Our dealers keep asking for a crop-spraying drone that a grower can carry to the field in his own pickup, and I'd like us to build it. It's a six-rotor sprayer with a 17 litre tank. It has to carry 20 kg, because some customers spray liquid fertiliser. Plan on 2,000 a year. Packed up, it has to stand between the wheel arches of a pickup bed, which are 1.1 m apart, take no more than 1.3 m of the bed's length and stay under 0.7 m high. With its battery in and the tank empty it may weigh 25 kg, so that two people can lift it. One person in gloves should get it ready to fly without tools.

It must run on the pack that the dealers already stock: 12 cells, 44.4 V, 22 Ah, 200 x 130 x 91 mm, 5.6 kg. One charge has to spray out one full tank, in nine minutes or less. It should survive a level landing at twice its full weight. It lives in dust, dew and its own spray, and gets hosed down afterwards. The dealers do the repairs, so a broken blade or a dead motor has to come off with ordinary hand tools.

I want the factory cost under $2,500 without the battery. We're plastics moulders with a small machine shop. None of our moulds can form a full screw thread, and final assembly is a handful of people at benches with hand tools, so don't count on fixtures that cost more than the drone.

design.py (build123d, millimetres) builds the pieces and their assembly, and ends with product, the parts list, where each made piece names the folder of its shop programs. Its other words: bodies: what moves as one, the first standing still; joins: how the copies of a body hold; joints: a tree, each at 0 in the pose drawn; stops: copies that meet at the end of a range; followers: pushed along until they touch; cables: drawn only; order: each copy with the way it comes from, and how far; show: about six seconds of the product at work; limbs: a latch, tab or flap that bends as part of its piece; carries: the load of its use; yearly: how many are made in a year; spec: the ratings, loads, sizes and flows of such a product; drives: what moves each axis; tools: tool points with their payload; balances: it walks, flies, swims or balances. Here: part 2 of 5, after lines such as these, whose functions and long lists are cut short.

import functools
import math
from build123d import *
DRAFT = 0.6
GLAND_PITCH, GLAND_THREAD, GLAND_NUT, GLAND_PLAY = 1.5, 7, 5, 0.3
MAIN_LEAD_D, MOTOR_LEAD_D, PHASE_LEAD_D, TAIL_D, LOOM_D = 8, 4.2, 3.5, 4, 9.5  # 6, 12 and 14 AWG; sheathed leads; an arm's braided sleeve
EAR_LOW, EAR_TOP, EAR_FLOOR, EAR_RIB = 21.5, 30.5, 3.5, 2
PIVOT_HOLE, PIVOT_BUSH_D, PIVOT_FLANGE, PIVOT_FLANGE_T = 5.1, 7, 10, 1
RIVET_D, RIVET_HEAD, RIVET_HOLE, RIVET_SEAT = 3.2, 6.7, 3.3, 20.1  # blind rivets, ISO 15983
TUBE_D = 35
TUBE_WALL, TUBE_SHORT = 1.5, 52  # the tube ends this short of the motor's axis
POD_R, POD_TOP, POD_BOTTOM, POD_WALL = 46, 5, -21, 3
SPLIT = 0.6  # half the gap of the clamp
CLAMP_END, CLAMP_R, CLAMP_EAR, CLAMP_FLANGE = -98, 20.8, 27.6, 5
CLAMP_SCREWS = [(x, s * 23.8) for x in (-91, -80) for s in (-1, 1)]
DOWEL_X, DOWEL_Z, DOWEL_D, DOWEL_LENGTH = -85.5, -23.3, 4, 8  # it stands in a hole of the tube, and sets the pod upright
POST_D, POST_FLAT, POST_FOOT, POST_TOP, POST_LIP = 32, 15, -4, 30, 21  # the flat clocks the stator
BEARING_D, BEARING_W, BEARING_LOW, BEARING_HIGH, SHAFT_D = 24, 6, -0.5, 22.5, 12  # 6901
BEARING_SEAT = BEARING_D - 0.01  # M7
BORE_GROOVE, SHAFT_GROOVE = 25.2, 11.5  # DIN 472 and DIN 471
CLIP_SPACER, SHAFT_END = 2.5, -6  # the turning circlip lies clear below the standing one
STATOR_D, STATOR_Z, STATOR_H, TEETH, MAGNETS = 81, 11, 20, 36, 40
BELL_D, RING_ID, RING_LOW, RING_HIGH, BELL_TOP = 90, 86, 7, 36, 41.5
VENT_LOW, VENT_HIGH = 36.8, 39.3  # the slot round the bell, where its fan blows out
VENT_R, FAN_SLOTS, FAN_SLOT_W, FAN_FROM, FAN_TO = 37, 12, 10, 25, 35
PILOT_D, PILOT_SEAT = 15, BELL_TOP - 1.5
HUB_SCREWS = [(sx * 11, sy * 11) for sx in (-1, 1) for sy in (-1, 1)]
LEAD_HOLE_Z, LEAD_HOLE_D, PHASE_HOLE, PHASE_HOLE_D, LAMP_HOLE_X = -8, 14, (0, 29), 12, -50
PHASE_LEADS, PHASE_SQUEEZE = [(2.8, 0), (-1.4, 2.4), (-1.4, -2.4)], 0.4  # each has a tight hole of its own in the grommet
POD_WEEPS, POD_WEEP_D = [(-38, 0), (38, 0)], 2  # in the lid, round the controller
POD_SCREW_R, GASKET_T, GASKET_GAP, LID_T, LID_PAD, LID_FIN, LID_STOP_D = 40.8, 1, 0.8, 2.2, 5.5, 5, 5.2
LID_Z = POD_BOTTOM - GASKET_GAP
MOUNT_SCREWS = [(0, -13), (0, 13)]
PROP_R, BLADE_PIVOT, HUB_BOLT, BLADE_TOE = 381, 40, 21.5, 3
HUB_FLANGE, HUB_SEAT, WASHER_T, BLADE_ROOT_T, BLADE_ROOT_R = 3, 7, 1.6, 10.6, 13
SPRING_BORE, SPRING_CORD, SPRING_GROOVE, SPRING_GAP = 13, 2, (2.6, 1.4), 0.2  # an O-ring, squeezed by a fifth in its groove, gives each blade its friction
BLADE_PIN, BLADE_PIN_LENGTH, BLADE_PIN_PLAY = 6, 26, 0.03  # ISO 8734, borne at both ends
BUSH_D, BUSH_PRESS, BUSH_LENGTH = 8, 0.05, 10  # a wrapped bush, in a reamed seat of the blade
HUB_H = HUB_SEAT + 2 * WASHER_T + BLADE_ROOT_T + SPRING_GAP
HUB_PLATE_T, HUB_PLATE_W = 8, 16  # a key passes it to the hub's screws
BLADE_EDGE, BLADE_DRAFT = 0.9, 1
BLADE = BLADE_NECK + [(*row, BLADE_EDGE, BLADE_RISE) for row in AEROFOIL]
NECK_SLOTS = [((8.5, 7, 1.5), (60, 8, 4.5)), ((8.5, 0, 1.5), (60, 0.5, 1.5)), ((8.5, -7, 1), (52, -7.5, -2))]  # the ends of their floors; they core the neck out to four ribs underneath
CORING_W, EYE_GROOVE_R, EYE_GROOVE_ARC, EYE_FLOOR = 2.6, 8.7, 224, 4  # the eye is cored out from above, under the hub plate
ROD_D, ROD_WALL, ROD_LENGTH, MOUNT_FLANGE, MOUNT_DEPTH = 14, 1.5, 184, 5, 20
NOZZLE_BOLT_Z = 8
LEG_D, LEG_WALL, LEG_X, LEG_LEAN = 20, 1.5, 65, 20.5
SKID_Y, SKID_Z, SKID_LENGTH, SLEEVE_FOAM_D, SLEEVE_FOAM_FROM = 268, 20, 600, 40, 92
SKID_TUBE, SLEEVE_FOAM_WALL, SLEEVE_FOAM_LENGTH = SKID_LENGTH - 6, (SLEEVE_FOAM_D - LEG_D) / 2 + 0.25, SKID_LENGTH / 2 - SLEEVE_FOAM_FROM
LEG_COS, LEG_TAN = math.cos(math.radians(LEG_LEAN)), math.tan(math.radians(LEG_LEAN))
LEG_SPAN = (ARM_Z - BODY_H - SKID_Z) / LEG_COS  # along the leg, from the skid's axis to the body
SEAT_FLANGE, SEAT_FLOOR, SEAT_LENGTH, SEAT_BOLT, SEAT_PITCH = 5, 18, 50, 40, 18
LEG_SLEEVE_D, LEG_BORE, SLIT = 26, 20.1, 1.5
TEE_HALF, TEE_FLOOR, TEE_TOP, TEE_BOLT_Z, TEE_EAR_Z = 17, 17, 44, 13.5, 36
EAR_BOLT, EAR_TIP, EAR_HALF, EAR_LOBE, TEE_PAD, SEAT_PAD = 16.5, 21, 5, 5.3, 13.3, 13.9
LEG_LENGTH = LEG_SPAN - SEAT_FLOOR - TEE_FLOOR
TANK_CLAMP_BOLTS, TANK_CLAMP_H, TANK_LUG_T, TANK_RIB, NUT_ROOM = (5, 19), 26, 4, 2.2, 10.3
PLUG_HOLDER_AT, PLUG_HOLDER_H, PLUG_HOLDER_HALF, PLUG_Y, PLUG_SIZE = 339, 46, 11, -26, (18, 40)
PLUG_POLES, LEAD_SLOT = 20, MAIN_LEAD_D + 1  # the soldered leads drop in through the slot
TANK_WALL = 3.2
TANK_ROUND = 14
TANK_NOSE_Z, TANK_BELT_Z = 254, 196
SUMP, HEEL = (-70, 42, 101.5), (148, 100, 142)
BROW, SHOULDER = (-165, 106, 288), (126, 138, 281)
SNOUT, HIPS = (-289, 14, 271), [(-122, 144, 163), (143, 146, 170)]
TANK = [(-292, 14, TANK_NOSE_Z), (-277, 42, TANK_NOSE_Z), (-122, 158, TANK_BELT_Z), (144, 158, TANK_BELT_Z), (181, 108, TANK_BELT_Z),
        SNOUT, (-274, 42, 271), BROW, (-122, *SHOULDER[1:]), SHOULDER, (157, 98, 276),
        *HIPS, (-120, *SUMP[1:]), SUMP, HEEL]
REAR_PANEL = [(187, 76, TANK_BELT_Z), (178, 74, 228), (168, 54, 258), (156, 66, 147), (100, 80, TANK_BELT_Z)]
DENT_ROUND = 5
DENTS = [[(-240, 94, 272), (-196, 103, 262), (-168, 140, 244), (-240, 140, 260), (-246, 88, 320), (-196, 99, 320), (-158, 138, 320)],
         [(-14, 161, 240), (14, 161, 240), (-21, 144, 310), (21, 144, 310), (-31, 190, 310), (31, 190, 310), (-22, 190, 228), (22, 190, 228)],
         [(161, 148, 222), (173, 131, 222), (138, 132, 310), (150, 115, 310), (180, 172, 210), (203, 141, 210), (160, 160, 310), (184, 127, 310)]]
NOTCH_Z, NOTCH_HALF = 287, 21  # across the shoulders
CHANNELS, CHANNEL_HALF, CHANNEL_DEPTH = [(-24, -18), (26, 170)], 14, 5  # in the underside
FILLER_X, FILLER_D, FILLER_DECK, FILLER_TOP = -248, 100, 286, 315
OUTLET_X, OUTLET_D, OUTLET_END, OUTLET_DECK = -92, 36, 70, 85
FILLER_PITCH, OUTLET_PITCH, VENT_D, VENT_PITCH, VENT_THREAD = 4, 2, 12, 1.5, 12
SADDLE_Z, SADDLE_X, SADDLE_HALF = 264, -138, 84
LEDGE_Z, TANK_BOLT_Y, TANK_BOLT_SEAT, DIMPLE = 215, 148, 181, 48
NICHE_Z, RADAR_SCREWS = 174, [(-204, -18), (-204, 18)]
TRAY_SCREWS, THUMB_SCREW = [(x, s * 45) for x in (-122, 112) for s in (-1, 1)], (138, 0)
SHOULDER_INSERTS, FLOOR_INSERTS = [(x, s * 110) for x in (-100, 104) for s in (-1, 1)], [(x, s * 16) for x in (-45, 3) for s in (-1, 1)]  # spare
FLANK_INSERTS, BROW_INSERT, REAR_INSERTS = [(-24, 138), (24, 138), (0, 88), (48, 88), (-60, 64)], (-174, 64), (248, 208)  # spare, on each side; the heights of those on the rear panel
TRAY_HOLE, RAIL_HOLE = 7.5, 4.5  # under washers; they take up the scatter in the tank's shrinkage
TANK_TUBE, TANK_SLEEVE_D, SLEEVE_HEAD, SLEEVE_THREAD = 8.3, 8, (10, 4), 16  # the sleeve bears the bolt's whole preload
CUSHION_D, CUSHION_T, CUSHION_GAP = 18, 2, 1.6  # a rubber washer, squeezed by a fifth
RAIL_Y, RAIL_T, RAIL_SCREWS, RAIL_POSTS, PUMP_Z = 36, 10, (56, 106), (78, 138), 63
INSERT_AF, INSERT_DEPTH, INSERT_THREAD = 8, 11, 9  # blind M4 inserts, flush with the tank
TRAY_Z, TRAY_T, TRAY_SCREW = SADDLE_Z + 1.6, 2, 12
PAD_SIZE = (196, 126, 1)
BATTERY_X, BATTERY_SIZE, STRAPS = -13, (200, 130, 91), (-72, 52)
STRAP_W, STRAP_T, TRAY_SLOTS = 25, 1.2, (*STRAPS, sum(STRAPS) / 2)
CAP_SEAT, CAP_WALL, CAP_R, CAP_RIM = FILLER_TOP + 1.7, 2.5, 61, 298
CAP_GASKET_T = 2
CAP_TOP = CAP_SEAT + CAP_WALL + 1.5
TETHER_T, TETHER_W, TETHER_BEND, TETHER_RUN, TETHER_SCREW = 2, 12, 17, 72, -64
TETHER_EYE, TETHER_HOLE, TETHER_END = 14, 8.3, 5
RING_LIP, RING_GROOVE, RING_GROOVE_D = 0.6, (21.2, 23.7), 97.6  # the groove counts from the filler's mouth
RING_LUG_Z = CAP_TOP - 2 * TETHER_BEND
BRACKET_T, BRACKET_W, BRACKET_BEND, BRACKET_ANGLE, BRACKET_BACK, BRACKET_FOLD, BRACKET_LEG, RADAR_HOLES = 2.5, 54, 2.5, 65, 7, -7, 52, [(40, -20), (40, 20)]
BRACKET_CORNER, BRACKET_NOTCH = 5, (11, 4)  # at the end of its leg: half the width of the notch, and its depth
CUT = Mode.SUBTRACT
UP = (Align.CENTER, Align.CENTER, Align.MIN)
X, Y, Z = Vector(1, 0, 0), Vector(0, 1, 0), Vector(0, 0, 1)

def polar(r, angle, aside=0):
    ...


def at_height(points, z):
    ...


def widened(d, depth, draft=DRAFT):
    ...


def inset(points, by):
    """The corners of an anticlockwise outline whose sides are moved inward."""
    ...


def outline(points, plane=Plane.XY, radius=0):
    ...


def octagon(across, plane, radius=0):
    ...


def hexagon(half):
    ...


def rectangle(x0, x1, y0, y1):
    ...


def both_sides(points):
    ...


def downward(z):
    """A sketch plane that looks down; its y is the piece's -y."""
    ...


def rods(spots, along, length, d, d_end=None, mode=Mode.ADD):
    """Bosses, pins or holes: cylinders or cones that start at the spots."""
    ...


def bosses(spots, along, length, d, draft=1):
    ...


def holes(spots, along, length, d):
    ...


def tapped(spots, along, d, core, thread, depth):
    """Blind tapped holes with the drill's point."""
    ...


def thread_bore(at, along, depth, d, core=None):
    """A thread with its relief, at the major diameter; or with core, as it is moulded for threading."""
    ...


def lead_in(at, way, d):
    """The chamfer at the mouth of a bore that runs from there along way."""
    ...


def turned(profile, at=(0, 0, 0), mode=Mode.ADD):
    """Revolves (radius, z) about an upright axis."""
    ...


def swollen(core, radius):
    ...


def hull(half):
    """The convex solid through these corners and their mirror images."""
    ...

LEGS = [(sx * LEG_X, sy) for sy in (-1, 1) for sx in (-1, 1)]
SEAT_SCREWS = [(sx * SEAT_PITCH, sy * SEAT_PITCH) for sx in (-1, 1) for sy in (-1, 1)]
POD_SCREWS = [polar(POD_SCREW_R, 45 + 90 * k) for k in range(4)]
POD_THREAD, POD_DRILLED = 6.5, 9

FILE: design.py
def make_pod_base(cast=False):
    """cast: as it leaves the die, with stock on the seats."""
    stock, deck = 0.5 * cast, POD_TOP - POD_WALL
    with BuildPart() as base:
        rods([(CLAMP_END, 0, 0)], X, -CLAMP_END - 36, 2 * CLAMP_R)
        split(bisect_by=downward(-SPLIT))
        extrude(outline(both_sides([(CLAMP_END + 1, CLAMP_EAR), (-75, CLAMP_EAR), (-71, 24), (-60, 24.3), (-50, 26.5), (-41, 30.5), (-26, 37)]), downward(-SPLIT), 2), CLAMP_FLANGE, taper=2)
        bosses(at_height(CLAMP_SCREWS, -SPLIT), -Z, 8, 7.4, 2)
        bosses([(DOWEL_X, 0, 1 - CLAMP_R)], -Z, 3.5 - CLAMP_R - DOWEL_Z, 8, 3)
        revolve(outline([(CLAMP_END, 0), (-POD_R - 0.3, 0), (-POD_R - 1, TUBE_D / 2), (CLAMP_END, TUBE_D / 2)]), Axis.X, mode=CUT)
        turned([(0, POD_BOTTOM), (POD_R - 0.5, POD_BOTTOM), (POD_R, -SPLIT), (POD_R - 0.15, POD_TOP - 1.2), (POD_R - 1.3, POD_TOP), (0, POD_TOP)])
        with BuildSketch(Plane.XY.offset(POD_BOTTOM - 1)):
            Circle(POD_R - POD_WALL)
            with Locations(*POD_SCREWS):
                Circle(4.2, mode=CUT)
        extrude(amount=deck - POD_BOTTOM + 1, taper=1.5, mode=CUT)
        bosses(at_height(POD_SCREWS, POD_BOTTOM), -Z, GASKET_GAP, LID_STOP_D, 3)  # the lid stops on them, with its gasket squeezed by a fifth
        seat = POST_D / 2 + stock
        turned([(0, POST_FOOT), (15.2, POST_FOOT), (15.6, deck), (18.3, POD_TOP), (18, STATOR_Z), (seat + stock, STATOR_Z), (seat, POST_TOP), (0, POST_TOP)])
        bore, shoulder = BEARING_SEAT / 2 - stock, BEARING_HIGH + BEARING_W - stock
        turned([(0, POST_FOOT), (bore, POST_FOOT), (bore - 1.6 * stock, shoulder), (POST_LIP / 2, shoulder), (POST_LIP / 2, POST_TOP), (0, POST_TOP)], mode=CUT)
        rods([(*PHASE_HOLE, deck)], Z, POD_WALL, PHASE_HOLE_D + 0.2, PHASE_HOLE_D, CUT)
        if not cast:
            turned([(POST_D / 2 - 0.5, POST_TOP), (POST_D / 2, POST_TOP - 0.5), (POST_D / 2, POST_TOP)], mode=CUT)
            extrude(outline(rectangle(POST_FLAT, POST_D, -POST_D / 2, POST_D / 2), Plane.XY.offset(STATOR_Z)), STATOR_H, mode=CUT)
            tapped([(DOWEL_X, 0, 0)], -Z, DOWEL_D, DOWEL_D - 0.2, -DOWEL_Z, 0.6 - DOWEL_Z)
            holes([(0, 0, BEARING_LOW)], -Z, 1.3, BORE_GROOVE)
            rods([(0, 0, POST_FOOT)], Z, 0.4, BEARING_SEAT + 0.8, BEARING_SEAT, CUT)
            tapped(at_height(POD_SCREWS, LID_Z), Z, 3, 2.5, POD_THREAD + GASKET_GAP, POD_DRILLED + GASKET_GAP)
            holes(at_height(CLAMP_SCREWS, 0), -Z, 9, 3)
            holes([(-TUBE_SHORT, 0, LEAD_HOLE_Z)], X, 14, LEAD_HOLE_D)
            holes([(LAMP_HOLE_X, 0, -CLAMP_R - 1)], Z, 6, 3)
    return base.part


def make_clamp_cap():
    nose = -POD_R - 1
    with BuildPart() as cap:
        revolve(outline([(CLAMP_END, 0), (nose, 0), (nose - 1, CLAMP_R - 2), (nose - 3, CLAMP_R), (CLAMP_END, CLAMP_R)]), Axis.X)
        split(bisect_by=Plane.XY.offset(SPLIT))
        split(bisect_by=Plane(Pos(CLAMP_END, 0) * Rot(0, 91, 0)))  # draft on its end
        extrude(outline(both_sides([(CLAMP_END + 1, CLAMP_EAR), (-75, CLAMP_EAR), (-71, 24), (nose - 4, 24)]), Plane.XY.offset(SPLIT), 2), CLAMP_FLANGE, taper=2)
        revolve(outline([(CLAMP_END, 0), (nose - 3.2, 0), (nose - 3.9, TUBE_D / 2), (CLAMP_END, TUBE_D / 2)]), Axis.X, mode=CUT)
        with BuildSketch(downward(CLAMP_R + 1)):
            with Locations((-85, 0), (-64, 0)):
                RectangleRounded(10, 19, 4)
        extrude(amount=8, taper=4, mode=CUT)
        rods([(-74.5, 0, TUBE_D / 2 - 1)], Z, 5, 3.2, 3.6, CUT)
        rods(at_height(CLAMP_SCREWS, SPLIT), Z, CLAMP_FLANGE, 3.3, 3.6, CUT)
    return cap.part


def make_pod_gasket():
    with BuildPart() as gasket:
        with BuildSketch():
            Circle(POD_R - 0.5)
            Circle(POD_R - 4, mode=CUT)
            with Locations(*POD_SCREWS):
                Circle(4.7)
                Circle(LID_STOP_D / 2 + 0.1, mode=CUT)
        extrude(amount=GASKET_T)
    return gasket.part


def make_pod_lid(cast=False):
    """The speed controller's heat sink; z = 0 is its sealing face."""
    with BuildPart() as lid:
        turned([(0, 0), (POD_R - 0.5, 0), (POD_R - 0.6, -1), (POD_R - 1.8, -LID_T), (0, -LID_T)])
        with BuildSketch(downward(-LID_T)):
            with GridLocations(6, 1, 12, 1):
                Rectangle(2, 2 * POD_R)
            Circle(POD_R - 5, mode=Mode.INTERSECT)
            Circle(19.5, mode=CUT)
            with Locations(*POD_SCREWS):
                Rectangle(12, 14, mode=CUT)
        extrude(amount=LID_FIN, taper=3)
        bosses([(0, 0, -LID_T)], -Z, LID_PAD - LID_T, 35, 4)
        rods(at_height(POD_SCREWS, 0), -Z, LID_T, 3.3, 3.5, CUT)
        if not cast:
            holes(at_height(MOUNT_SCREWS, 0), -Z, LID_PAD, 3)
            holes(at_height(POD_WEEPS, 0), -Z, LID_T, POD_WEEP_D)
    return lid.part


def make_phase_grommet():
    """Seals the deck under the open motor: it is squeezed in its hole, and round each lead. z = 0 is the deck's top"""
    r = PHASE_HOLE_D / 2 + PHASE_SQUEEZE / 2
    with BuildPart() as seal:
        turned([(0, -POD_WALL - 2), (r - 0.7, -POD_WALL - 2), (r + 0.5, -POD_WALL - 0.4), (r + 0.5, -POD_WALL), (r, -POD_WALL), (r, 0), (r + 1.5, 0), (r + 1.4, 1), (r + 0.8, 1.5), (0, 1.5)])
        holes(at_height(PHASE_LEADS, 1.5), -Z, POD_WALL + 3.5, PHASE_LEAD_D - PHASE_SQUEEZE)
    return seal.part


BELL_UNDER, BELL_LAND, SHOULDER_Z, PRESS = 34, 7.8, BEARING_HIGH + BEARING_W, 0.02
SKIRT_Z, SKIRT_R, RECESS, RECESS_FILLET = STATOR_Z + STATOR_H, RING_ID / 2 - 0.03, (10, 41), 1  # the flux ring is bonded on this skirt, with 0.06 of play
BELL = [(SHAFT_D / 2, SHOULDER_Z), (BELL_LAND, SHOULDER_Z), (BELL_LAND, SKIRT_Z - 1.5), (BELL_LAND + 1.5, SKIRT_Z), (SKIRT_R - 0.3, SKIRT_Z), (SKIRT_R, SKIRT_Z + 0.3), (SKIRT_R, RING_HIGH),
        (BELL_D / 2, RING_HIGH), (BELL_D / 2, BELL_TOP - 1.2), (BELL_D / 2 - 4, BELL_TOP), (PILOT_D / 2 + 0.25, BELL_TOP), (PILOT_D / 2 + 0.25, PILOT_SEAT), (SHAFT_D / 2 + 0.4, PILOT_SEAT), (SHAFT_D / 2, PILOT_SEAT - 0.4)]
CLIP_Z = BEARING_LOW - CLIP_SPACER
SHAFT = [(0, SHAFT_END), (SHAFT_D / 2 - 0.5, SHAFT_END), (SHAFT_D / 2, SHAFT_END + 0.5), (SHAFT_D / 2, CLIP_Z - 1.1), (SHAFT_GROOVE / 2, CLIP_Z - 1.1), (SHAFT_GROOVE / 2, CLIP_Z), (SHAFT_D / 2, CLIP_Z),
         (SHAFT_D / 2, SHOULDER_Z), (SHAFT_D / 2 + PRESS, SHOULDER_Z + 0.5), (SHAFT_D / 2 + PRESS, PILOT_SEAT), (PILOT_D / 2 - 0.02, PILOT_SEAT), (PILOT_D / 2 - 0.02, BELL_TOP + 2), (PILOT_D / 2 - 0.5, BELL_TOP + 2.5), (0, BELL_TOP + 2.5)]
SPACER_D, SPACER_BORE, SPACER_LENGTH = 15, 12.2, BEARING_HIGH - BEARING_LOW - BEARING_W


def make_bell():
    """The slots in its underside are a fan: it draws air in under the flux ring and through the windings, and throws it out at the rim."""
    with BuildPart() as bell:
        turned(BELL)
        revolve(outline(rectangle(*RECESS, SHOULDER_Z, BELL_UNDER), Plane.XZ, RECESS_FILLET), Axis.Z, mode=CUT)  # over the windings
        turned(rectangle(VENT_R, BELL_D, VENT_LOW, VENT_HIGH), mode=CUT)
        with BuildSketch(Plane.XY.offset(BELL_UNDER)):
            with PolarLocations((FAN_FROM + FAN_TO) / 2, FAN_SLOTS):
                SlotCenterToCenter(FAN_TO - FAN_FROM, FAN_SLOT_W)
        extrude(amount=VENT_HIGH - BELL_UNDER, mode=CUT)
        holes(at_height(HUB_SCREWS, BELL_TOP), -Z, 10, 3)  # M3 on a circle of 31
    return bell.part


def make_flux_ring():
    with BuildPart() as ring:
        turned(rectangle(RING_ID / 2, BELL_D / 2, RING_LOW, RING_HIGH))
        chamfer(ring.faces().sort_by(Axis.Z)[-1].edges(), 0.3)
    return ring.part


def make_motor_shaft():
    with BuildPart() as shaft:
        turned(SHAFT)
    return shaft.part


def make_bearing_spacer():
    return plain_tube(SPACER_D, (SPACER_D - SPACER_BORE) / 2, SPACER_LENGTH)


def make_circlip_spacer():
    return plain_tube(SPACER_D, (SPACER_D - SPACER_BORE) / 2, CLIP_SPACER)


HUB_PINS, HUB_BOLTS = [(0, -BLADE_PIVOT), (0, BLADE_PIVOT)], [(0, -HUB_BOLT), (0, HUB_BOLT)]
HUB_THREAD, PIN_SEAT = 12, BLADE_PIN_LENGTH - HUB_H + 0.3


def make_hub(cast=False):
    with BuildPart() as hub:
        with BuildSketch():
            SlotCenterToCenter(2 * BLADE_PIVOT, 21, rotation=90)
            Rectangle(24, 22)
            with Locations(*HUB_SCREWS):
                Circle(4.6)
        extrude(amount=HUB_FLANGE, taper=2)
        bosses(at_height(HUB_PINS, 0), Z, HUB_SEAT, 19, 2)
        bosses(at_height(HUB_BOLTS, 0), Z, HUB_H, 10.4, 1.5)
        for s in (-1, 1):
            extrude(outline(rectangle(-2.2, 2.2, s * 9.5, s * (HUB_BOLT - 2))), HUB_H - 5, taper=1.5)
            extrude(outline(rectangle(-4.5, 4.5, s * HUB_BOLT, s * (BLADE_PIVOT - 6))), HUB_SEAT - 1, taper=1.5)
        rods(at_height(HUB_SCREWS, 0), Z, HUB_FLANGE, 3.3, 3.5, CUT)
        rods([(0, 0, 0)], Z, HUB_FLANGE, PILOT_D - 0.9 * cast, PILOT_D - 0.6 if cast else None, CUT)
        if cast:
            rods(at_height(HUB_PINS, 0), Z, HUB_SEAT, 4.3, 5.2, CUT)
            rods(at_height(HUB_BOLTS, 0), Z, HUB_H, 3, 3.8, CUT)
        else:
            holes(at_height(HUB_PINS, 0), Z, HUB_SEAT, BLADE_PIN)
            holes(at_height(HUB_BOLTS, 0), Z, HUB_H, 4.2)
            holes(at_height(HUB_BOLTS, HUB_H), -Z, HUB_THREAD, 5)  # M5
    return hub.part


def make_hub_plate(cast=False):
    """Its reamed holes take the pins' upper ends, and half of each blade's pull."""
    (wide, deep), mean = SPRING_GROOVE, (SPRING_BORE + SPRING_CORD) / 2
    with BuildPart() as plate:
        with BuildSketch():
            Rectangle(HUB_PLATE_W, 2 * BLADE_PIVOT)
            with Locations(*HUB_PINS):
                Circle(BLADE_ROOT_R)
        extrude(amount=4, taper=3)
        with BuildSketch(Plane.XY.offset(4)):
            SlotCenterToCenter(2 * BLADE_PIVOT, HUB_PLATE_W - 1, rotation=90)
        extrude(amount=HUB_PLATE_T - 4, taper=15)
        fillet(plate.faces().sort_by(Axis.Z)[-1].edges(), 1)
        with BuildSketch():
            RectangleRounded(9, 2 * HUB_BOLT - 12, 3)
        extrude(amount=HUB_PLATE_T - 3, taper=4, mode=CUT)
        for at in at_height(HUB_PINS, 0):
            turned([(mean - wide / 2 - 0.1, 0), (mean + wide / 2 + 0.1, 0), (mean + wide / 2, deep), (mean - wide / 2, deep)], at, CUT)
        rods(at_height(HUB_BOLTS, 0), Z, HUB_PLATE_T, 5.3, 5.7, CUT)
        if cast:
            rods(at_height(HUB_PINS, 0), Z, PIN_SEAT, 5, 4.4, CUT)
        else:
            holes(at_height(HUB_PINS, 0), Z, PIN_SEAT, BLADE_PIN + BLADE_PIN_PLAY)
            holes(at_height(HUB_PINS, 0), Z, PIN_SEAT + 0.6, BLADE_PIN - 0.2)
            rods(at_height(HUB_PINS, 0), Z, 0.4, BLADE_PIN + 0.8, BLADE_PIN, CUT)
    return plate.part


def camber(row, part, hand):
    """(y, z) of a blade's middle line, that part of the chord behind the leading edge."""
    x, lead, trail, pitch, thick, edge, rise = row
    y = lead + (trail - lead) * part
    return hand * y, rise + y * math.tan(math.radians(pitch)) + 0.005 * pitch * (lead - trail) * part * (1 - part)


def blade(hand, moulded):
    """A 30 inch propeller's blade along x; hand 1 leads toward +y."""
    with BuildPart() as one:
        for row in BLADE:
            thick, edge = row[4:6]
            lean = hand * edge / 2 * math.tan(math.radians(BLADE_DRAFT))
            with BuildSketch(Plane.YZ.offset(row[0])):
                with BuildLine():
                    for side in (1, -1):
                        skin = [Vector(camber(row, part, hand)) + Vector(aside, side * (edge + (thick - edge) * full) / 2)
                                for part, full, aside in ((0, 0, -lean), (0.1, 0.62, 0), (0.32, 1, 0), (0.65, 0.7, 0), (1, 0, lean))]
                        Spline(*skin)
                        Line(camber(row, 0, hand), skin[0])
                        Line(camber(row, 1, hand), skin[-1])
                make_face()
        loft()
        with BuildSketch():
            Circle(BLADE_ROOT_R)
        extrude(amount=BLADE_ROOT_T / 2, both=True, taper=BLADE_DRAFT)
        for ends in NECK_SLOTS:
            a, b = (Vector(x, hand * y, z) for x, y, z in ends)
            for depth in (0, BLADE_ROOT_T):
                with BuildSketch(Plane((a + b) / 2 - Z * depth, x_dir=b - a, z_dir=(b - a).cross(Z.cross(b - a)))):
                    SlotCenterToCenter((b - a).length, widened(CORING_W, depth, BLADE_DRAFT))
            loft(ruled=True, mode=CUT)
        with BuildSketch(Plane.XY.offset(EYE_FLOOR - BLADE_ROOT_T / 2)):
            with BuildLine(mode=Mode.PRIVATE) as groove:
                CenterArc((0, 0), EYE_GROOVE_R, 180 - EYE_GROOVE_ARC / 2, EYE_GROOVE_ARC)
            SlotArc(groove.edge(), CORING_W)
        extrude(amount=BLADE_ROOT_T, dir=Z, taper=-BLADE_DRAFT, mode=CUT)
        holes([(0, 0, -BLADE_ROOT_T / 2)], Z, BLADE_ROOT_T, BUSH_D - 0.6 if moulded else BUSH_D)
    return one.part


def make_blade_ccw(moulded=False):
    return blade(1, moulded)


def make_blade_cw(moulded=False):
    return blade(-1, moulded)


def make_rod_mount():
    with BuildPart() as mount:
        turned([(0, 0), (17, 0), (16.9, -MOUNT_FLANGE), (9.6, -MOUNT_FLANGE), (9.1, -MOUNT_FLANGE - MOUNT_DEPTH), (0, -MOUNT_FLANGE - MOUNT_DEPTH)])
        rods([(0, 0, -MOUNT_FLANGE)], -Z, MOUNT_DEPTH, ROD_D + 0.1, widened(ROD_D + 0.1, MOUNT_DEPTH), CUT)
        add(lead_in((0, 0, -MOUNT_FLANGE - MOUNT_DEPTH), Z, widened(ROD_D + 0.1, MOUNT_DEPTH)), mode=CUT)
        holes(at_height(MOUNT_SCREWS, 0), -Z, MOUNT_FLANGE, 3.4)
    return mount.part


def plain_tube(d, wall, length):
    with BuildPart() as tube:
        turned(rectangle(d / 2 - wall, d / 2, 0, length))
    return tube.part


def make_drop_rod():
    with BuildPart() as rod:
        add(plain_tube(ROD_D, ROD_WALL, ROD_LENGTH))
        holes([(-ROD_D, 0, NOZZLE_BOLT_Z)], X, 2 * ROD_D, 3.2)
    return rod.part


# ---------------------------------------------------------------- landing gear: z runs up the leg, y outward

LEVEL = Plane(Rot(-LEG_LEAN, 0, 0))  # a level plane, seen from a leg
LEG_HOLE = LEG_SPAN - SEAT_BOLT - TEE_FLOOR
TANK_LUG = TANK_BOLT_Y - SKID_Y + (LEDGE_Z - SKID_Z) * LEG_TAN


def make_leg():
    with BuildPart() as leg:
        add(plain_tube(LEG_D, LEG_WALL, LEG_LENGTH))
        holes([(-LEG_D, 0, LEG_HOLE)], X, 2 * LEG_D, 4.2)
    return leg.part


def make_skid():
    return plain_tube(LEG_D, LEG_WALL, SKID_TUBE)


def make_skid_sleeve():
    return plain_tube(SLEEVE_FOAM_D, SLEEVE_FOAM_WALL, SLEEVE_FOAM_LENGTH)


def level_slab(points, low, high, radius):
    """A level plate whose edges run along the leg, for the mould."""
    extrude(Pos(0, 0, low / LEG_COS) * outline(points, LEVEL, radius), (high - low) / LEG_COS, dir=Z)


def make_leg_seat(moulded=False):
    edge, top = SEAT_PITCH + 6, 10
    with BuildPart() as seat:
        extrude(outline(rectangle(-1.4, 1.4, -22, 22), downward(top)), 40, taper=DRAFT)
        extrude(outline([(22, top), (22, -16), (12, -24), (-12, -24), (-22, -8), (-22, top)], Plane.YZ), 5, both=True, mode=Mode.INTERSECT)
        bosses([(0, 0, top)], -Z, SEAT_LENGTH + top, 28, DRAFT)
        wide = widened(2 * SEAT_PAD, SEAT_BOLT + top) / 2 - 0.04
        extrude(outline(rectangle(-wide, wide, -5, 5), downward(top)), SEAT_BOLT + top + 5, taper=DRAFT)
        split(bisect_by=LEVEL, keep=Keep.BOTTOM)
        level_slab(rectangle(-edge, edge, -edge, edge), -SEAT_FLANGE, 0, 6)
        holes([(0, 0, -SEAT_FLOOR)], -Z, SEAT_LENGTH, LEG_BORE)
        add(lead_in((0, 0, -SEAT_LENGTH), Z, LEG_BORE), mode=CUT)
        rods([(0, 0, 3 - SEAT_FLOOR)], Z, 25, 20, 21, CUT)
        holes([(-20, 0, -SEAT_BOLT)], X, 40, 4.2)
        if not moulded:
            holes([LEVEL.from_local_coords(at) for at in SEAT_SCREWS], -LEVEL.z_dir, SEAT_FLANGE + 1, 4.5)
    return seat.part


def clamp_sleeve(low, high, way, bolts):
    """A sleeve on the leg with a pair of ears toward way; bolts: their heights."""
    across = Z.cross(way)
    rods([(0, 0, low)], Z, high - low, LEG_SLEEVE_D)
    ears = both_sides([(10, EAR_HALF), (EAR_TIP - 0.1, EAR_HALF), (EAR_TIP, 0)])
    extrude(outline(ears, Plane((0, 0, low), x_dir=way, z_dir=Z)), high - low)
    for s in (-1, 1):
        rods([way * EAR_BOLT + Z * z for z in bolts], across * s, EAR_HALF, 3.2, 3.35, CUT)


def slit(way, low, high, start=0):
    extrude(outline(rectangle(start, 25, -SLIT / 2, SLIT / 2), Plane((0, 0, low), x_dir=way, z_dir=Z)), high - low, mode=CUT)


def tee_pockets():
    """Under the leg's end, on both sides of the bolt."""
    with BuildPart() as pockets:
        rods([(0, 0, 0)], Z, TEE_FLOOR, 17.4, 18)
        holes([(-20, 0, 0)], X, 40, LEG_SLEEVE_D - 2)
        Box(7, 40, 60, mode=CUT)
    return pockets.part


TEE_MOUTHS = [((-EAR_TIP, 0, 0), X), ((TEE_HALF, 0, 0), -X), ((0, 0, TEE_TOP), -Z)]


def make_skid_tee():
    with BuildPart() as tee:
        clamp_sleeve(0, TEE_TOP, -X, [TEE_EAR_Z])
        rods([(-EAR_TIP, 0, 0)], X, EAR_TIP + TEE_HALF, LEG_SLEEVE_D + 0.4)
        extrude(outline(rectangle(-4, 4, -TEE_PAD, TEE_PAD)), TEE_BOLT_Z + 4.5)
        holes([(-30, 0, 0)], X, 60, LEG_BORE)
        holes([(0, 0, TEE_FLOOR)], Z, TEE_TOP, LEG_BORE)
        add([lead_in(at, way, LEG_BORE) for at, way in TEE_MOUTHS], mode=CUT)
        add(tee_pockets(), mode=CUT)
        slit(-X, 0, TEE_TOP, -25)  # both bolts draw it shut, on skid and leg
        for s in (-1, 1):
            rods([(0, 0, TEE_BOLT_Z)], Y * s, TEE_PAD, 3.2, 3.5, CUT)
    return tee.part

def make_tank_clamp(moulded=False):
    """Its lug lies on the tank's ledge; the origin is on the leg's axis, at the ledge's height."""
    tip = LEVEL.from_local_coords((0, TANK_LUG - 3, TANK_LUG_T))
    with BuildPart() as clamp:
        clamp_sleeve(-9, TANK_CLAMP_H, Y, TANK_CLAMP_BOLTS)
        with BuildSketch(Plane.YZ):  # leaves a round lobe for each bolt
            add(outline(rectangle(EAR_BOLT - 1, EAR_TIP + 1, -10, TANK_CLAMP_H + 1)))
            with Locations(*[(EAR_BOLT - 1, z) for z in TANK_CLAMP_BOLTS]):
                Circle(EAR_LOBE, mode=CUT)
        extrude(amount=EAR_HALF + 1, both=True, mode=CUT)
        split(bisect_by=LEVEL)
        level_slab(rectangle(-10.5, 10.5, TANK_LUG - 8, -5), 0, TANK_LUG_T, 4)
        for x in (-NUT_ROOM / 2 - TANK_RIB, NUT_ROOM / 2):  # they keep the sleeve from turning
            extrude(outline([(-6, 4), (-6, TANK_CLAMP_H - 2), (tip.Y, tip.Z + 4), (tip.Y, tip.Z - 1)], Plane.YZ.offset(x)), TANK_RIB)
        holes([(0, 0, -10)], Z, 50, LEG_BORE)
        add(lead_in((0, 0, TANK_CLAMP_H), -Z, LEG_BORE), mode=CUT)
        slit(Y, -10, 40)
        if not moulded:
            holes([LEVEL.from_local_coords((0, TANK_LUG))], LEVEL.z_dir, TANK_LUG_T + 1, TANK_SLEEVE_D + 0.1)
    return clamp.part


SLEEVE_SHANK = TANK_LUG_T + LEDGE_Z - TANK_BOLT_SEAT + CUSHION_GAP


def make_tank_sleeve():
    """Hangs by its head in a clamp's lug, and runs through the tank."""
    flats, high = SLEEVE_HEAD
    with BuildPart() as sleeve:
        with BuildSketch():
            RegularPolygon(flats / 2, 6, major_radius=False)
        extrude(amount=high)
        turned([(0, -SLEEVE_SHANK), (TANK_SLEEVE_D / 2 - 0.3, -SLEEVE_SHANK), (TANK_SLEEVE_D / 2, 0.3 - SLEEVE_SHANK), (TANK_SLEEVE_D / 2, 0), (0, 0)])
        tapped([(0, 0, -SLEEVE_SHANK)], Z, 5, 4.2, SLEEVE_THREAD, SLEEVE_THREAD + 3)  # M5
    return sleeve.part


def make_plug_holder():
    half = PLUG_SIZE[0] / 2 + 2.5
    with BuildPart() as holder:
        clamp_sleeve(0, PLUG_HOLDER_H, Y, [PLUG_HOLDER_H / 2])
        extrude(outline([(x, PLUG_Y + y) for x, y in both_sides([(-PLUG_HOLDER_HALF, half - 0.2), (0, half), (PLUG_HOLDER_HALF, half - 0.2)])]), PLUG_HOLDER_H)
        extrude(outline(rectangle(-2, 2, PLUG_Y, -11)), PLUG_HOLDER_H)
        with Locations((0, PLUG_Y, PLUG_HOLDER_H / 2)):
            Box(30, *PLUG_SIZE, mode=CUT)
            Box(30, 30, LEAD_SLOT, align=(Align.CENTER, Align.MAX, Align.CENTER), mode=CUT)
        holes([(0, 0, 0)], Z, PLUG_HOLDER_H, LEG_BORE)
        add(lead_in((0, 0, PLUG_HOLDER_H), -Z, LEG_BORE), mode=CUT)
        slit(Y, 0, PLUG_HOLDER_H)
    return holder.part


# ---------------------------------------------------------------- tank

TANK_BOLTS = [(x, side * TANK_BOLT_Y) for x, side in LEGS]
FLOOR_SLOPE = (HEEL[2] - SUMP[2]) / (HEEL[0] - SUMP[0])


def floor_z(x):
    """Height of the tank's sloping underside."""
    return SUMP[2] + (x - SUMP[0]) * FLOOR_SLOPE - TANK_ROUND * math.hypot(1, FLOOR_SLOPE)


def on_face(corners, at, way):
    """Where a line that way meets the tank's face over three corners; z points out of it."""
    a, b, c = map(Vector, corners)
    normal = (b - a).cross(c - a).normalized()
    normal *= math.copysign(1, normal.dot(way))
    return Plane(Vector(at) + way * (((a - Vector(at)).dot(normal) + TANK_ROUND) / normal.dot(way)), x_dir=normal.cross(Y), z_dir=normal).location


def spanning(one, other):
    """Three corners of a face that spans the tank."""
    return one, other, (one[0], -one[1], one[2])


PUMP_INSERTS = {s: [on_face(spanning(SUMP, HEEL), (x, s * RAIL_Y), -Z) for x in RAIL_SCREWS] for s in (-1, 1)}
TANK_INSERTS = [Pos(*at, SADDLE_Z) for at in (*TRAY_SCREWS, THUMB_SCREW)] + [Pos(*at, NICHE_Z) * Rot(180, 0, 0) for at in RADAR_SCREWS]
TANK_INSERTS += [on_face(spanning(BROW, SHOULDER), at, Z) for at in SHOULDER_INSERTS] + [on_face(spanning(SUMP, HEEL), at, -Z) for at in FLOOR_INSERTS]
for s in (-1, 1):
    TANK_INSERTS += PUMP_INSERTS[s] + [on_face([(x, s * y, z) for x, y, z in (SUMP, *HIPS)], (u, s * v), -Z) for u, v in FLANK_INSERTS]
    TANK_INSERTS += [on_face(spanning(SNOUT, BROW), (BROW_INSERT[0], s * BROW_INSERT[1]), Z)]
    TANK_INSERTS += [on_face(spanning(REAR_PANEL[1], edge), (0, s * RAIL_Y, z), X) for z, edge in zip(REAR_INSERTS, (REAR_PANEL[2], REAR_PANEL[0]))]


@functools.cache
def tank_form(wall):
    """The tank before it is cut open: its outside, or with a wall its inside."""
    with BuildPart() as form:
        add([swollen(hull(corners), TANK_ROUND - wall) for corners in (TANK, REAR_PANEL)])
        hollows = [ConvexPolyhedron([(x, s * y, z) for x, y, z in corners], mode=Mode.PRIVATE) for corners in DENTS for s in (-1, 1)]
        hollows.append(hull([(s * (NOTCH_HALF + up), 200, NOTCH_Z + DENT_ROUND + up) for s in (-1, 1) for up in (0, 25)]))
        hollows += [hull([(x + s * down / 2, CHANNEL_HALF + down / 2, floor_z(x) + CHANNEL_DEPTH - DENT_ROUND - down) for x, s in zip(ends, (-1, 1)) for down in (0, 12)]) for ends in CHANNELS]
        add([swollen(hollow, DENT_ROUND + wall) for hollow in hollows], mode=CUT)
        add(swollen(hull([(x, SADDLE_HALF - 8 + lean, z) for lean, z in ((0, SADDLE_Z + 8), (22, SADDLE_Z + 60)) for x in (SADDLE_X + 4 - lean, 260)]), 8 + wall), mode=CUT)
        with Locations((FILLER_X, 0, FILLER_DECK + 8)):
            sweep_round = Cone(62, 100, 30, align=UP, mode=Mode.PRIVATE)
        add(swollen(sweep_round, 8 + wall), mode=CUT)
        with Locations(*[Pos(x, side * TANK_BOLT_Y, 0) * Rot(0, 0, 90 - 90 * side) for x, side in LEGS]):
            add([ledge(wall), dimple(wall)], mode=CUT)
        add(swollen(hull([(-240, 27, NICHE_Z - 5), (-197, 27, NICHE_Z - 5), (-240, 30, 110), (-193, 30, 110)]), 5 + wall), mode=CUT)
        with Locations((FILLER_X, 0, FILLER_DECK)):
            add(deck(FILLER_D / 2 + 7, FILLER_DECK - TANK_NOSE_Z, 1, wall))
        with Locations(Pos(OUTLET_X, 0, OUTLET_DECK) * Rot(180, 0, 0)):
            add(deck(OUTLET_D / 2 + 6, 17, 22, 0.95 * wall))
        holes(at_height(TANK_BOLTS, TANK_BOLT_SEAT - 10), Z, 60, TANK_TUBE + 2 * wall)
        with Locations(*[at * Pos(0, 0, 3) * Rot(180, 0, 0) for at in TANK_INSERTS]):
            add(pocket(wall), mode=CUT)
    return form.part


def deck(radius, depth, lean, wall):
    """A flat for a neck to be welded on."""
    d = widened(2 * (radius - wall / math.cos(math.radians(lean))), wall, lean)
    with BuildPart() as pad:
        rods([(0, 0, -wall)], -Z, depth - wall, d, widened(d, depth - wall, lean))
    return pad.part


def ledge(wall):
    """The room for a tank clamp, about its bolt."""
    with BuildPart() as room:
        extrude(outline(rectangle(-18 - wall, 18 + wall, -16 - wall, 45), Plane.XY.offset(LEDGE_Z - wall), 8 + wall), 100, taper=-2)
        fillet(room.faces().sort_by(Axis.Z)[0].edges(), 4 + wall)
    return room.part


def dimple(wall):
    """The room for a bolt's head and washer, open to the side."""
    with BuildPart() as room:
        extrude(outline(rectangle(-12 - wall, 12 + wall, -12 - wall, 45), Plane.XY.offset(TANK_BOLT_SEAT + wall), 11 + wall), DIMPLE + wall, -Z, taper=-2)
        fillet(room.faces().sort_by(Axis.Z)[-1].edges(), 2.5 + wall)
    return room.part


def pocket(wall):
    """Round a blind insert; the wall thins toward its tip."""
    with BuildPart() as room:
        if wall:
            Cone(INSERT_AF / 2 + 1.38 * wall, INSERT_AF / 2 + 0.85 * wall, INSERT_DEPTH + 3 + 0.92 * wall, align=UP)
            fillet(room.edges().sort_by(Axis.Z)[-1], wall)
        else:
            extrude(outline(hexagon(INSERT_AF / 2 - PRESS)), INSERT_DEPTH + 3)
    return room.part


FILLER_MOUTH, OUTLET_MOUTH = FILLER_D - 12, 25
NECK_FLANGE, NECK_FLANGE_T, NECK_PILOT, NECK_PILOT_LENGTH, NECK_PLAY = 5, 4, 2, 3, 0.2  # the pilot centres the spinning neck in the tank's hole
FLASH_STEP, FLASH_GROOVE, DRIVE_NOTCHES, DRIVE_NOTCH_D = (3.5, 1), (0.6, 1.5), 6, 6  # traps outside and inside the weld; the welder's driver takes the notches
FILLER_HOLE, OUTLET_HOLE = FILLER_MOUTH + 2 * NECK_PILOT, OUTLET_MOUTH + 2 * NECK_PILOT


def make_tank():
    with BuildPart() as tank:
        add(tank_form(0))
        add(tank_form(TANK_WALL), mode=CUT)
        holes([(FILLER_X, 0, FILLER_DECK)], -Z, 2 * TANK_WALL, FILLER_HOLE)
        holes([(OUTLET_X, 0, OUTLET_DECK)], Z, 2 * TANK_WALL, OUTLET_HOLE)
    return tank.part


def neck_profile(d, length):
    """The outside of a threaded neck, from its mouth at z = 0 down to the rim of its flange."""
    r = d / 2
    return [(r - 1, 0), (r, -1), (r, NECK_FLANGE_T - length), (r + NECK_FLANGE, NECK_FLANGE_T - length), (r + NECK_FLANGE, FLASH_STEP[1] - length)]


def neck(d, bore, length, groove=None):
    """Turned and spin-welded on, in place of a moulded thread"""
    land, pilot, end = d / 2 + NECK_FLANGE - FLASH_STEP[0], bore / 2 + NECK_PILOT - NECK_PLAY / 2, -length - NECK_PILOT_LENGTH
    with BuildPart() as one:
        turned([(bore / 2, 0), *neck_profile(d, length), (land, FLASH_STEP[1] - length), (land, -length), (pilot, -length), (pilot, end + 0.5), (pilot - 0.5, end), (bore / 2, end)])
        turned(rectangle(pilot - FLASH_GROOVE[0], land, -length - FLASH_GROOVE[1], -length), mode=CUT)
        with PolarLocations(d / 2 + NECK_FLANGE, DRIVE_NOTCHES):
            Cylinder(DRIVE_NOTCH_D / 2, -2 * end, mode=CUT)
        if groove:
            turned(rectangle(RING_GROOVE_D / 2, d / 2 + 1, -groove[1], -groove[0]), mode=CUT)
    return one.part


def make_filler_neck():
    return neck(FILLER_D, FILLER_MOUTH, FILLER_TOP - FILLER_DECK, RING_GROOVE)


def make_outlet_neck():
    return neck(OUTLET_D, OUTLET_MOUTH, OUTLET_DECK - OUTLET_END)


def cap_form(wall):
    with BuildPart() as form:
        with BuildSketch(Plane.XY.offset(CAP_RIM)):
            Circle(CAP_R - wall)
            with PolarLocations(CAP_R + 17, 12, 15):
                Circle(19.5 + wall, mode=CUT)
        extrude(amount=CAP_SEAT + CAP_WALL - wall - CAP_RIM, taper=2)
    return form.part


def make_filler_cap(moulded=False):
    top = CAP_SEAT + CAP_WALL
    with BuildPart() as cap:
        add(cap_form(0))
        add(cap_form(CAP_WALL), mode=CUT)
        rods([(0, 0, CAP_RIM)], Z, CAP_SEAT - CAP_RIM, FILLER_D + 6, FILLER_D + 6.4)
        thread_bore((0, 0, CAP_RIM), Z, CAP_SEAT - CAP_RIM, FILLER_D, moulded and FILLER_D - FILLER_PITCH)
        turned([(13, CAP_SEAT), (FILLER_D / 2 - 3.2, CAP_SEAT), (FILLER_D / 2 - 3.8, CAP_SEAT + 0.6), (13.6, CAP_SEAT + 0.6)], mode=CUT)  # leaves a land for the gasket
        with BuildSketch(Plane.XY.offset(top)):
            Circle(50)
            Circle(47.5, mode=CUT)
            with PolarLocations(30, 6, 30):
                Rectangle(37, 2.2)
            Circle(14)
        extrude(amount=CAP_TOP - top)
        rods([(0, 0, CAP_SEAT)], Z, CAP_TOP - CAP_SEAT, VENT_D + 0.4, VENT_D + 0.2, CUT)
    return cap.part


def make_cap_gasket():
    return plain_tube(FILLER_D - 0.4, 5, CAP_GASKET_T)


def make_tether_ring():
    with BuildPart() as ring:
        bore, lip = FILLER_D / 2 - RING_LIP, FILLER_TOP - RING_GROOVE[1] + 2.05  # it snaps into the groove under the thread
        turned([(bore, lip - 1.5), (bore + 0.5, lip - 2), (56, lip - 2), (56.2, RING_LUG_Z), (58.4, RING_LUG_Z), (58, CAP_RIM - 0.8), (56.2, CAP_RIM - 0.8), (56, lip), (bore, lip)])
        extrude(outline(rectangle(TETHER_SCREW - 5, -57, -5, 5), Plane.XY.offset(RING_LUG_Z), 1), 4, taper=1)
        with Locations((0, 0, RING_LUG_Z)):
            Box(30, 130, 9, mode=CUT)
        rods([(TETHER_SCREW, 0, RING_LUG_Z)], Z, 4, 3.2, 3.4, CUT)
    return ring.part


def make_tether():
    """z = 0 lies on the cap."""
    with BuildPart() as strap:
        with BuildSketch():
            Circle(TETHER_EYE)
            add(outline(rectangle(-TETHER_RUN, 0, -TETHER_W / 2, TETHER_W / 2)))
            Circle(TETHER_HOLE, mode=CUT)
        extrude(amount=TETHER_T)
        revolve(outline(rectangle(-TETHER_W / 2, TETHER_W / 2, 0, TETHER_T), Plane.YZ.offset(-TETHER_RUN)), Axis((-TETHER_RUN, 0, -TETHER_BEND), -Y), 180)
        extrude(outline(rectangle(-TETHER_RUN, TETHER_SCREW + TETHER_END, -TETHER_W / 2, TETHER_W / 2), downward(-2 * TETHER_BEND)), TETHER_T)
        holes([(TETHER_SCREW, 0, -2 * TETHER_BEND)], -Z, TETHER_T, 3.2)
    return strap.part


G14, G14_PITCH, G14_LENGTH = 13.16, 1.337, 7  # G1/4
OUTLET_CAP_FLOOR, OUTLET_CAP_H = G14_LENGTH, 9.5
STRAINER_RIM, STRAINER_GAP = 2.4, 2


def make_outlet_cap(moulded=False):
    """z = 0 is its floor, inside."""
    with BuildPart() as cap:
        turned([(0, -OUTLET_CAP_FLOOR), (10, -OUTLET_CAP_FLOOR), (10.3, -3.6), (19.5, -3.6), (20.4, -2.6), (20.7, OUTLET_CAP_H), (0, OUTLET_CAP_H)])
        with PolarLocations(20.4, 12), Locations((0, 0, -2)):
            Cone(1.4, 1.8, OUTLET_CAP_H + 2, align=UP)
        thread_bore((0, 0, OUTLET_CAP_H), -Z, OUTLET_CAP_H, OUTLET_D, moulded and OUTLET_D - OUTLET_PITCH)
        thread_bore((0, 0, 0), -Z, OUTLET_CAP_FLOOR, G14, moulded and G14 - G14_PITCH)  # G1/4
    return cap.part


def make_battery_tray():
    with BuildPart() as tray:
        with BuildSketch():
            add(outline(both_sides([(-131, 78), (120, 78), (120, 36), (140, 24), (152, 20)]), radius=6))
            for s in (-1, 1):
                with Locations(*[(x, s * 32) for x in range(-92, 90, 20)]):
                    SlotOverall(52, 5, rotation=s * 55, mode=CUT)
                with Locations(*[(x, s * y) for x in TRAY_SLOTS for y in (BATTERY_SIZE[1] / 2 + 1, BATTERY_SIZE[1] / 2 + 8)]):
                    SlotOverall(STRAP_W + 5, 4, mode=CUT)
            with Locations(*[(x, 0) for x in TRAY_SLOTS]):
                SlotOverall(STRAP_W + 5, 4, mode=CUT)
            with Locations(*TRAY_SCREWS, THUMB_SCREW):
                Circle(TRAY_HOLE / 2, mode=CUT)
        extrude(amount=TRAY_T)
    return tray.part


def make_battery_pad():
    """Keeps the pack from chafing and sliding on the tray."""
    with BuildPart() as pad:
        with BuildSketch():
            RectangleRounded(*PAD_SIZE[:2], 5)
        extrude(amount=PAD_SIZE[2])
    return pad.part


RAIL_TAB, PUMP_SCREW_Z = 4.5, PUMP_Z - 2
RAIL_TILT = math.degrees(math.atan(FLOOR_SLOPE))  # its screws stand square to the tank's floor


def make_pump_rail():
    """Lies flat: y is up. Its back bears on the faces of two inserts."""
    front, rear = RAIL_SCREWS
    first, last = RAIL_POSTS
    under = lambda x, by=0: (x, floor_z(x) - by)
    tab, foot, eye = floor_z(rear) - RAIL_TAB, PUMP_SCREW_Z - 5, PUMP_SCREW_Z + 4.4
    lug, square = RAIL_TAB * math.hypot(1, FLOOR_SLOPE), Vector(polar(1, RAIL_TILT - 90))
    with BuildPart() as rail:
        extrude(outline([under(front - 6), under(last + 5), (last + 5, foot - 9), (last - 5, foot - 9), (last - 5, tab - 10), (last - 13, tab), under(rear + 8, lug), under(rear - 10, lug), (first + 5, tab - 14),
                         (first + 5, foot), (first - 5, foot), (first - 5, tab - 15), under(first - 11, lug), under(front - 6 + square.X * RAIL_TAB, lug)]), RAIL_T / 2)
        pockets = [[(first - 3, eye), (first + 3, eye), (first + 3, tab - 13), under(rear - 12, 3), under(rear - 12, 2), under(first - 9, 2), (first - 3, tab - 14)],
                   [(last - 3, eye), (last + 3, eye), under(last + 3, 2), under(rear + 10, 2), (last - 12, tab + 2), (last - 3, tab - 9)], rectangle(last - 3, last + 3, foot - 7, foot + 0.6)]
        for corners in pockets:
            extrude(outline([(x, -y) for x, y in corners], downward(RAIL_T / 2)), RAIL_T / 2 - 1.3, taper=1, mode=CUT)
        mirror(about=Plane.XY)
        holes([(x, PUMP_SCREW_Z, -RAIL_T) for x in RAIL_POSTS], Z, 2 * RAIL_T, 4.4)
        holes([under(x) for x in RAIL_SCREWS], square, RAIL_TAB, RAIL_HOLE)
    return rail.part


# The outer face of the bracket's leg: x runs down it from the bend
BRACKET_FACE = Pos(BRACKET_FOLD, 0, -BRACKET_T - BRACKET_BEND) * Rot(0, -BRACKET_ANGLE, 0) * Pos(0, 0, BRACKET_T + BRACKET_BEND) * Rot(0, 0, 180)


def bracket_leg():
    """Its outline, from the bend."""
    half, (notch, deep) = BRACKET_W / 2, BRACKET_NOTCH
    return both_sides([(0, half), (BRACKET_LEG - BRACKET_CORNER, half), (BRACKET_LEG, half - BRACKET_CORNER), (BRACKET_LEG, notch + deep), (BRACKET_LEG - deep, notch)])


def make_radar_bracket():
    """The origin lies between its screws, on the tank."""
    half = BRACKET_W / 2
    with BuildPart() as bracket:
        extrude(outline(rectangle(BRACKET_FOLD, BRACKET_BACK, -half, half)), -BRACKET_T)
        revolve(outline(rectangle(-half, half, -BRACKET_T, 0), Plane.YZ.offset(BRACKET_FOLD)), Axis((BRACKET_FOLD, 0, -BRACKET_T - BRACKET_BEND), -Y), BRACKET_ANGLE)
        extrude(outline(bracket_leg(), Plane(BRACKET_FACE)), -BRACKET_T)
        holes([(0, y, 0) for x, y in RADAR_SCREWS], -Z, BRACKET_T, 4.5)
        with Locations(BRACKET_FACE), Locations(*RADAR_HOLES):
            Cylinder(1.7, 4 * BRACKET_T, mode=CUT)
    return bracket.part


# ---------------------------------------------------------------- standard parts

CAP_HEADS = {3: (5.5, 2.5), 4: (7, 3), 5: (8.5, 4)}  # head, key
BUTTON_HEADS = {3: (5.7, 1.65, 2), 4: (7.6, 2.2, 2.5), 5: (9.5, 2.75, 3)}  # head, height, key
LOCK_NUTS = {3: (5.5, 2.4, 4), 4: (7, 3.2, 5), 5: (8, 4.7, 6.2)}  # flats, metal, height


def key_socket(top, key, depth):
    with BuildSketch(Plane.XY.offset(top)) as flat:
        RegularPolygon(key / 2, 6, major_radius=False)
    extrude(flat.sketch, -depth, mode=CUT)


@functools.cache
def cap_screw(d, length):
    head, key = CAP_HEADS[d]
    with BuildPart() as screw:
        turned([(0, -length), (0.38 * d, -length), (d / 2, 0.12 * d - length), (d / 2, 0), (head / 2, 0), (head / 2, 0.9 * d), (0.45 * head, d), (0, d)])
        key_socket(d, key, 0.55 * d)
    return screw.part


@functools.cache
def button_screw(d, length):
    head, high, key = BUTTON_HEADS[d]
    with BuildPart() as screw:
        turned([(0, -length), (0.38 * d, -length), (d / 2, 0.12 * d - length), (d / 2, 0), (head / 2, 0), (head / 2, 0.15 * high), (0.42 * head, 0.55 * high), (0.24 * head, high), (0, high)])
        key_socket(high, key, 0.6 * high)
    return screw.part


@functools.cache
def lock_nut(d):
    flats, metal, high = LOCK_NUTS[d]
    with BuildPart() as nut:
        with BuildSketch():
            RegularPolygon(flats / 2, 6, major_radius=False)
        extrude(amount=metal)
        rods([(0, 0, metal)], Z, high - metal, 0.94 * flats, 0.8 * flats)
        holes([(0, 0, 0)], Z, high, d)
    return nut.part


@functools.cache
def ring(bore, d, low, high):
    """Washers, inserts and bearing rings."""
    with BuildPart() as one:
        turned(rectangle(bore / 2, d / 2, low, high))
    return one.part


def dowel(d, length):
    with BuildPart() as pin:
        Cylinder(d / 2, length, align=UP)
        chamfer(pin.edges().filter_by(GeomType.CIRCLE), 0.1 * d)
    return pin.part


def make_blade_bush():
    """Its bore is drawn as it comes out in the blade, with the running play."""
    with BuildPart() as bush:
        Cylinder((BUSH_D + BUSH_PRESS) / 2, BUSH_LENGTH)
        chamfer(bush.edges().filter_by(GeomType.CIRCLE), 0.25)
        Cylinder(BLADE_PIN / 2 + 0.02, BUSH_LENGTH, mode=CUT)
    return bush.part


def make_pivot_bush():
    """z = 0 is the face of its flange. Its bore is drawn with the bolt's running play."""
    r, bore, length = (PIVOT_BUSH_D + BUSH_PRESS) / 2, PIVOT_HOLE / 2, EAR_TOP - EAR_LOW
    with BuildPart() as bush:
        turned([(bore, -length), (r - 0.3, -length), (r, 0.3 - length), (r, -PIVOT_FLANGE_T), (PIVOT_FLANGE / 2, -PIVOT_FLANGE_T), (PIVOT_FLANGE / 2, 0), (bore, 0)])
    return bush.part


def make_tank_insert():
    """z = 0 is its face."""
    with BuildPart() as insert:
        extrude(outline(hexagon(INSERT_AF / 2)), -INSERT_DEPTH)
        holes([(0, 0, 0)], -Z, INSERT_THREAD, 4)  # M4
    return insert.part


def make_rivet():
    """As set through barrel and tube, with the stub of its mandrel."""
    r, back = RIVET_D / 2, TUBE_D / 2 - TUBE_WALL - 0.2 - RIVET_SEAT
    with BuildPart() as rivet:
        turned([(0, back - 4.4), (r - 0.2, back - 4.4), (r + 0.1, back - 3.2), (r + 0.7, back - 1.3), (r + 0.6, back - 0.3), (r, back), (r, 0), (RIVET_HEAD / 2, 0), (RIVET_HEAD / 2, 0.45), (2.1, 1.1), (1, 1.3), (1, 0.4), (0, 0.4)])
    return rivet.part


def make_blade_spring():
    with BuildPart() as spring:
        Torus((SPRING_BORE + SPRING_CORD) / 2, SPRING_CORD / 2)
    return spring.part


def make_shaft_circlip():
    """DIN 471, 12 x 1"""
    r, lug, width, hole, gap = SHAFT_GROOVE / 2, 3.3, 1.8, 1.7, 3.3
    across = gap / 2 + hole
    with BuildPart() as clip:
        with BuildSketch():
            with Locations((0, 0.2 * width)):
                Circle(r + 0.8 * width)
            with Locations((-across, -0.6 * r), (across, -0.6 * r)):
                Rectangle(2 * hole, r + lug, align=(Align.CENTER, Align.MAX))
            Circle(r + lug, mode=Mode.INTERSECT)
            Circle(r, mode=CUT)
            Rectangle(gap, 20, align=(Align.CENTER, Align.MAX), mode=CUT)
            with Locations(*[(s * across, -math.sqrt((r + lug - hole) ** 2 - across**2)) for s in (-1, 1)]):
                Circle(hole / 2, mode=CUT)
        extrude(amount=1)
    return clip.part


def make_bore_circlip():
    """DIN 472, 24 x 1.2"""
    r, lug, width, hole, gap = BORE_GROOVE / 2, 4.4, 2.6, 2, 5.2
    reach, across = r - lug + hole, gap / 2 + hole
    turn = math.asin(across / reach)
    with BuildPart() as clip:
        with BuildSketch():
            Circle(r + width)
            with Locations((0, -0.2 * width)):
                Circle(r - 0.8 * width, mode=CUT)
            with Locations(Rot(0, 0, math.degrees(turn)) * Pos(-gap / 4, -r)):
                Rectangle(2 * hole + gap / 2, 2 * lug)
            mirror(about=Plane.YZ)
            Circle(r, mode=Mode.INTERSECT)
            Rectangle(gap, 2 * r, align=(Align.CENTER, Align.MAX), mode=CUT)
            with Locations(*[(s * across, -reach * math.cos(turn)) for s in (-1, 1)]):
                Circle(hole / 2, mode=CUT)
        extrude(amount=1.2)
    return clip.part


THUMB_D, THUMB_H = 16, 9.5  # DIN 464, M4


def make_thumb_screw():
    with BuildPart() as screw:
        turned([(0, -TRAY_SCREW), (1.5, -TRAY_SCREW), (2, 0.5 - TRAY_SCREW), (2, 0), (4, 0), (4, THUMB_H - 3.5), (THUMB_D / 2, THUMB_H - 3.5), (THUMB_D / 2, THUMB_H - 0.4), (THUMB_D / 2 - 0.4, THUMB_H), (0, THUMB_H)])
        with PolarLocations(THUMB_D / 2, 30):
            Box(0.5, 0.5, 3 * THUMB_H, rotation=(0, 0, 45), mode=CUT)
    return screw.part


def grommet(hole, panel, wall=2):
    """z = 0 is the panel's face, under the wider flange."""
    r = hole / 2
    with BuildPart() as one:
        turned([(r - wall, -panel - 2), (r, -panel - 2), (r + 0.9, -panel - 0.5), (r + 0.9, -panel), (r, -panel), (r, 0), (r + 1.5, 0), (r + 1.5, 1.5), (r + 1, 2), (r - wall, 2)])
    return one.part


def gland(d, flats, high, lead):
    """With its sealing ring on the panel at z = 0, and its dome nut drawn down on the lead."""
    with BuildPart() as one:
        turned([(0, -GLAND_THREAD), (d / 2 - 0.7, -GLAND_THREAD), (d / 2, 0.7 - GLAND_THREAD), (d / 2, 0), (flats / 2 - 0.1, 0), (flats / 2 - 0.1, 1), (d / 2, 1), (d / 2, 7),
                (0.48 * flats, 7), (0.48 * flats, 0.75 * high), (0.42 * flats, 0.9 * high), (0.32 * flats, high), (0, high)])
        for low, top in ((1, 5), (6, 0.64 * high)):
            with BuildSketch(Plane.XY.offset(low)) as flat:
                RegularPolygon(flats / 2, 6, major_radius=False)
            extrude(flat.sketch, top - low)
        holes([(0, 0, -GLAND_THREAD)], Z, GLAND_THREAD + high, lead)
    return one.part


def over_hose(d):
    """What a tie spans besides its tube: a hose at +x."""
    return [(0.3 * d, 0.39 * d), (d / 2 + 6.5, 3.4), (d / 2 + 8.3, 1.6)]


OVER_LEADS = [(-4, 9), (-13.4, 3.9), (-14.1, 2.4)]  # two leads at -x of a leg


def cable_tie(d, corner, *spans):
    """Closed round a tube, and what lies on it."""
    with BuildSketch() as bundle:
        if corner:
            add(octagon(d, Plane.XY, corner))
        else:
            Circle(d / 2)
        add([outline(both_sides(half)) for half in spans])
    with BuildPart() as tie:
        extrude(offset(bundle.sketch, 1.2, mode=Mode.PRIVATE), 1.8, both=True)
        with Locations((0, d / 2 + 2.3)):
            Box(6.4, 4.6, 6.2)
        extrude(bundle.sketch, 4, both=True, mode=CUT)
    return tie.part


# ---------------------------------------------------------------- bought units


def make_stator_core():
    with BuildPart() as core:
        with BuildSketch(Plane.XY.offset(STATOR_Z)):
            Circle(28.5)
            with PolarLocations(34, TEETH):
                Rectangle(12, 2.4)
            with PolarLocations(STATOR_D / 2 - 0.7, TEETH):
                Rectangle(1.2, 5.4)
            with PolarLocations(22.5, 8):
                Circle(3.6, mode=CUT)
            Circle(POST_D / 2 + 0.02, mode=CUT)
            add(outline(rectangle(POST_FLAT + 0.05, POST_D / 2 + 1, -6, 6)))
        extrude(amount=STATOR_H)
    return core.part


def make_stator_winding():
    with BuildPart() as coils:
        with BuildSketch(Plane.YZ.offset(29)) as coil:
            with Locations((0, STATOR_Z + STATOR_H / 2)):
                Rectangle(4.8, STATOR_H + 4)
                Rectangle(2.4, STATOR_H, mode=CUT)
        one = extrude(coil.sketch, 10, mode=Mode.PRIVATE)
        with PolarLocations(0, TEETH):
            add(one)
        turned(rectangle(24.5, 33.5, STATOR_Z - 3.5, STATOR_Z - 1))  # the phase bridges
    return coils.part


def make_magnet_ring():
    with BuildPart() as magnets:
        with BuildSketch(Plane.XY.offset(STATOR_Z)):
            Circle(RING_ID / 2 - 0.03)
            Circle(STATOR_D / 2 + 0.4, mode=CUT)
            with PolarLocations(STATOR_D / 2 + 0.8, MAGNETS):
                Rectangle(2.4, 1, mode=CUT)
        extrude(amount=STATOR_H)
    return magnets.part


ESC_R, ESC_H = 33, 6
ESC_LEADS, ESC_LEAD_Z = (14, 6), ESC_H + 4.5  # where the arm's leads leave the potting: beyond the shaft, so that they let the lid down
PHASE_PLUG, PHASE_PLUG_SIZE, PHASE_NOSE, PHASE_PITCH = Pos(-3, -20, ESC_LEAD_Z), (11, 19, 8), 7, 5.5  # three 3.5 mm bullets in a keyed housing


def phase_outline(by=0):
    half, high = PHASE_PLUG_SIZE[1] / 2, PHASE_PLUG_SIZE[2] / 2
    return outline(inset([(-half, -high), (half, -high), (half, high - 2), (half - 2, high), (2 - half, high), (-half, high - 2)], by), Plane.YZ)
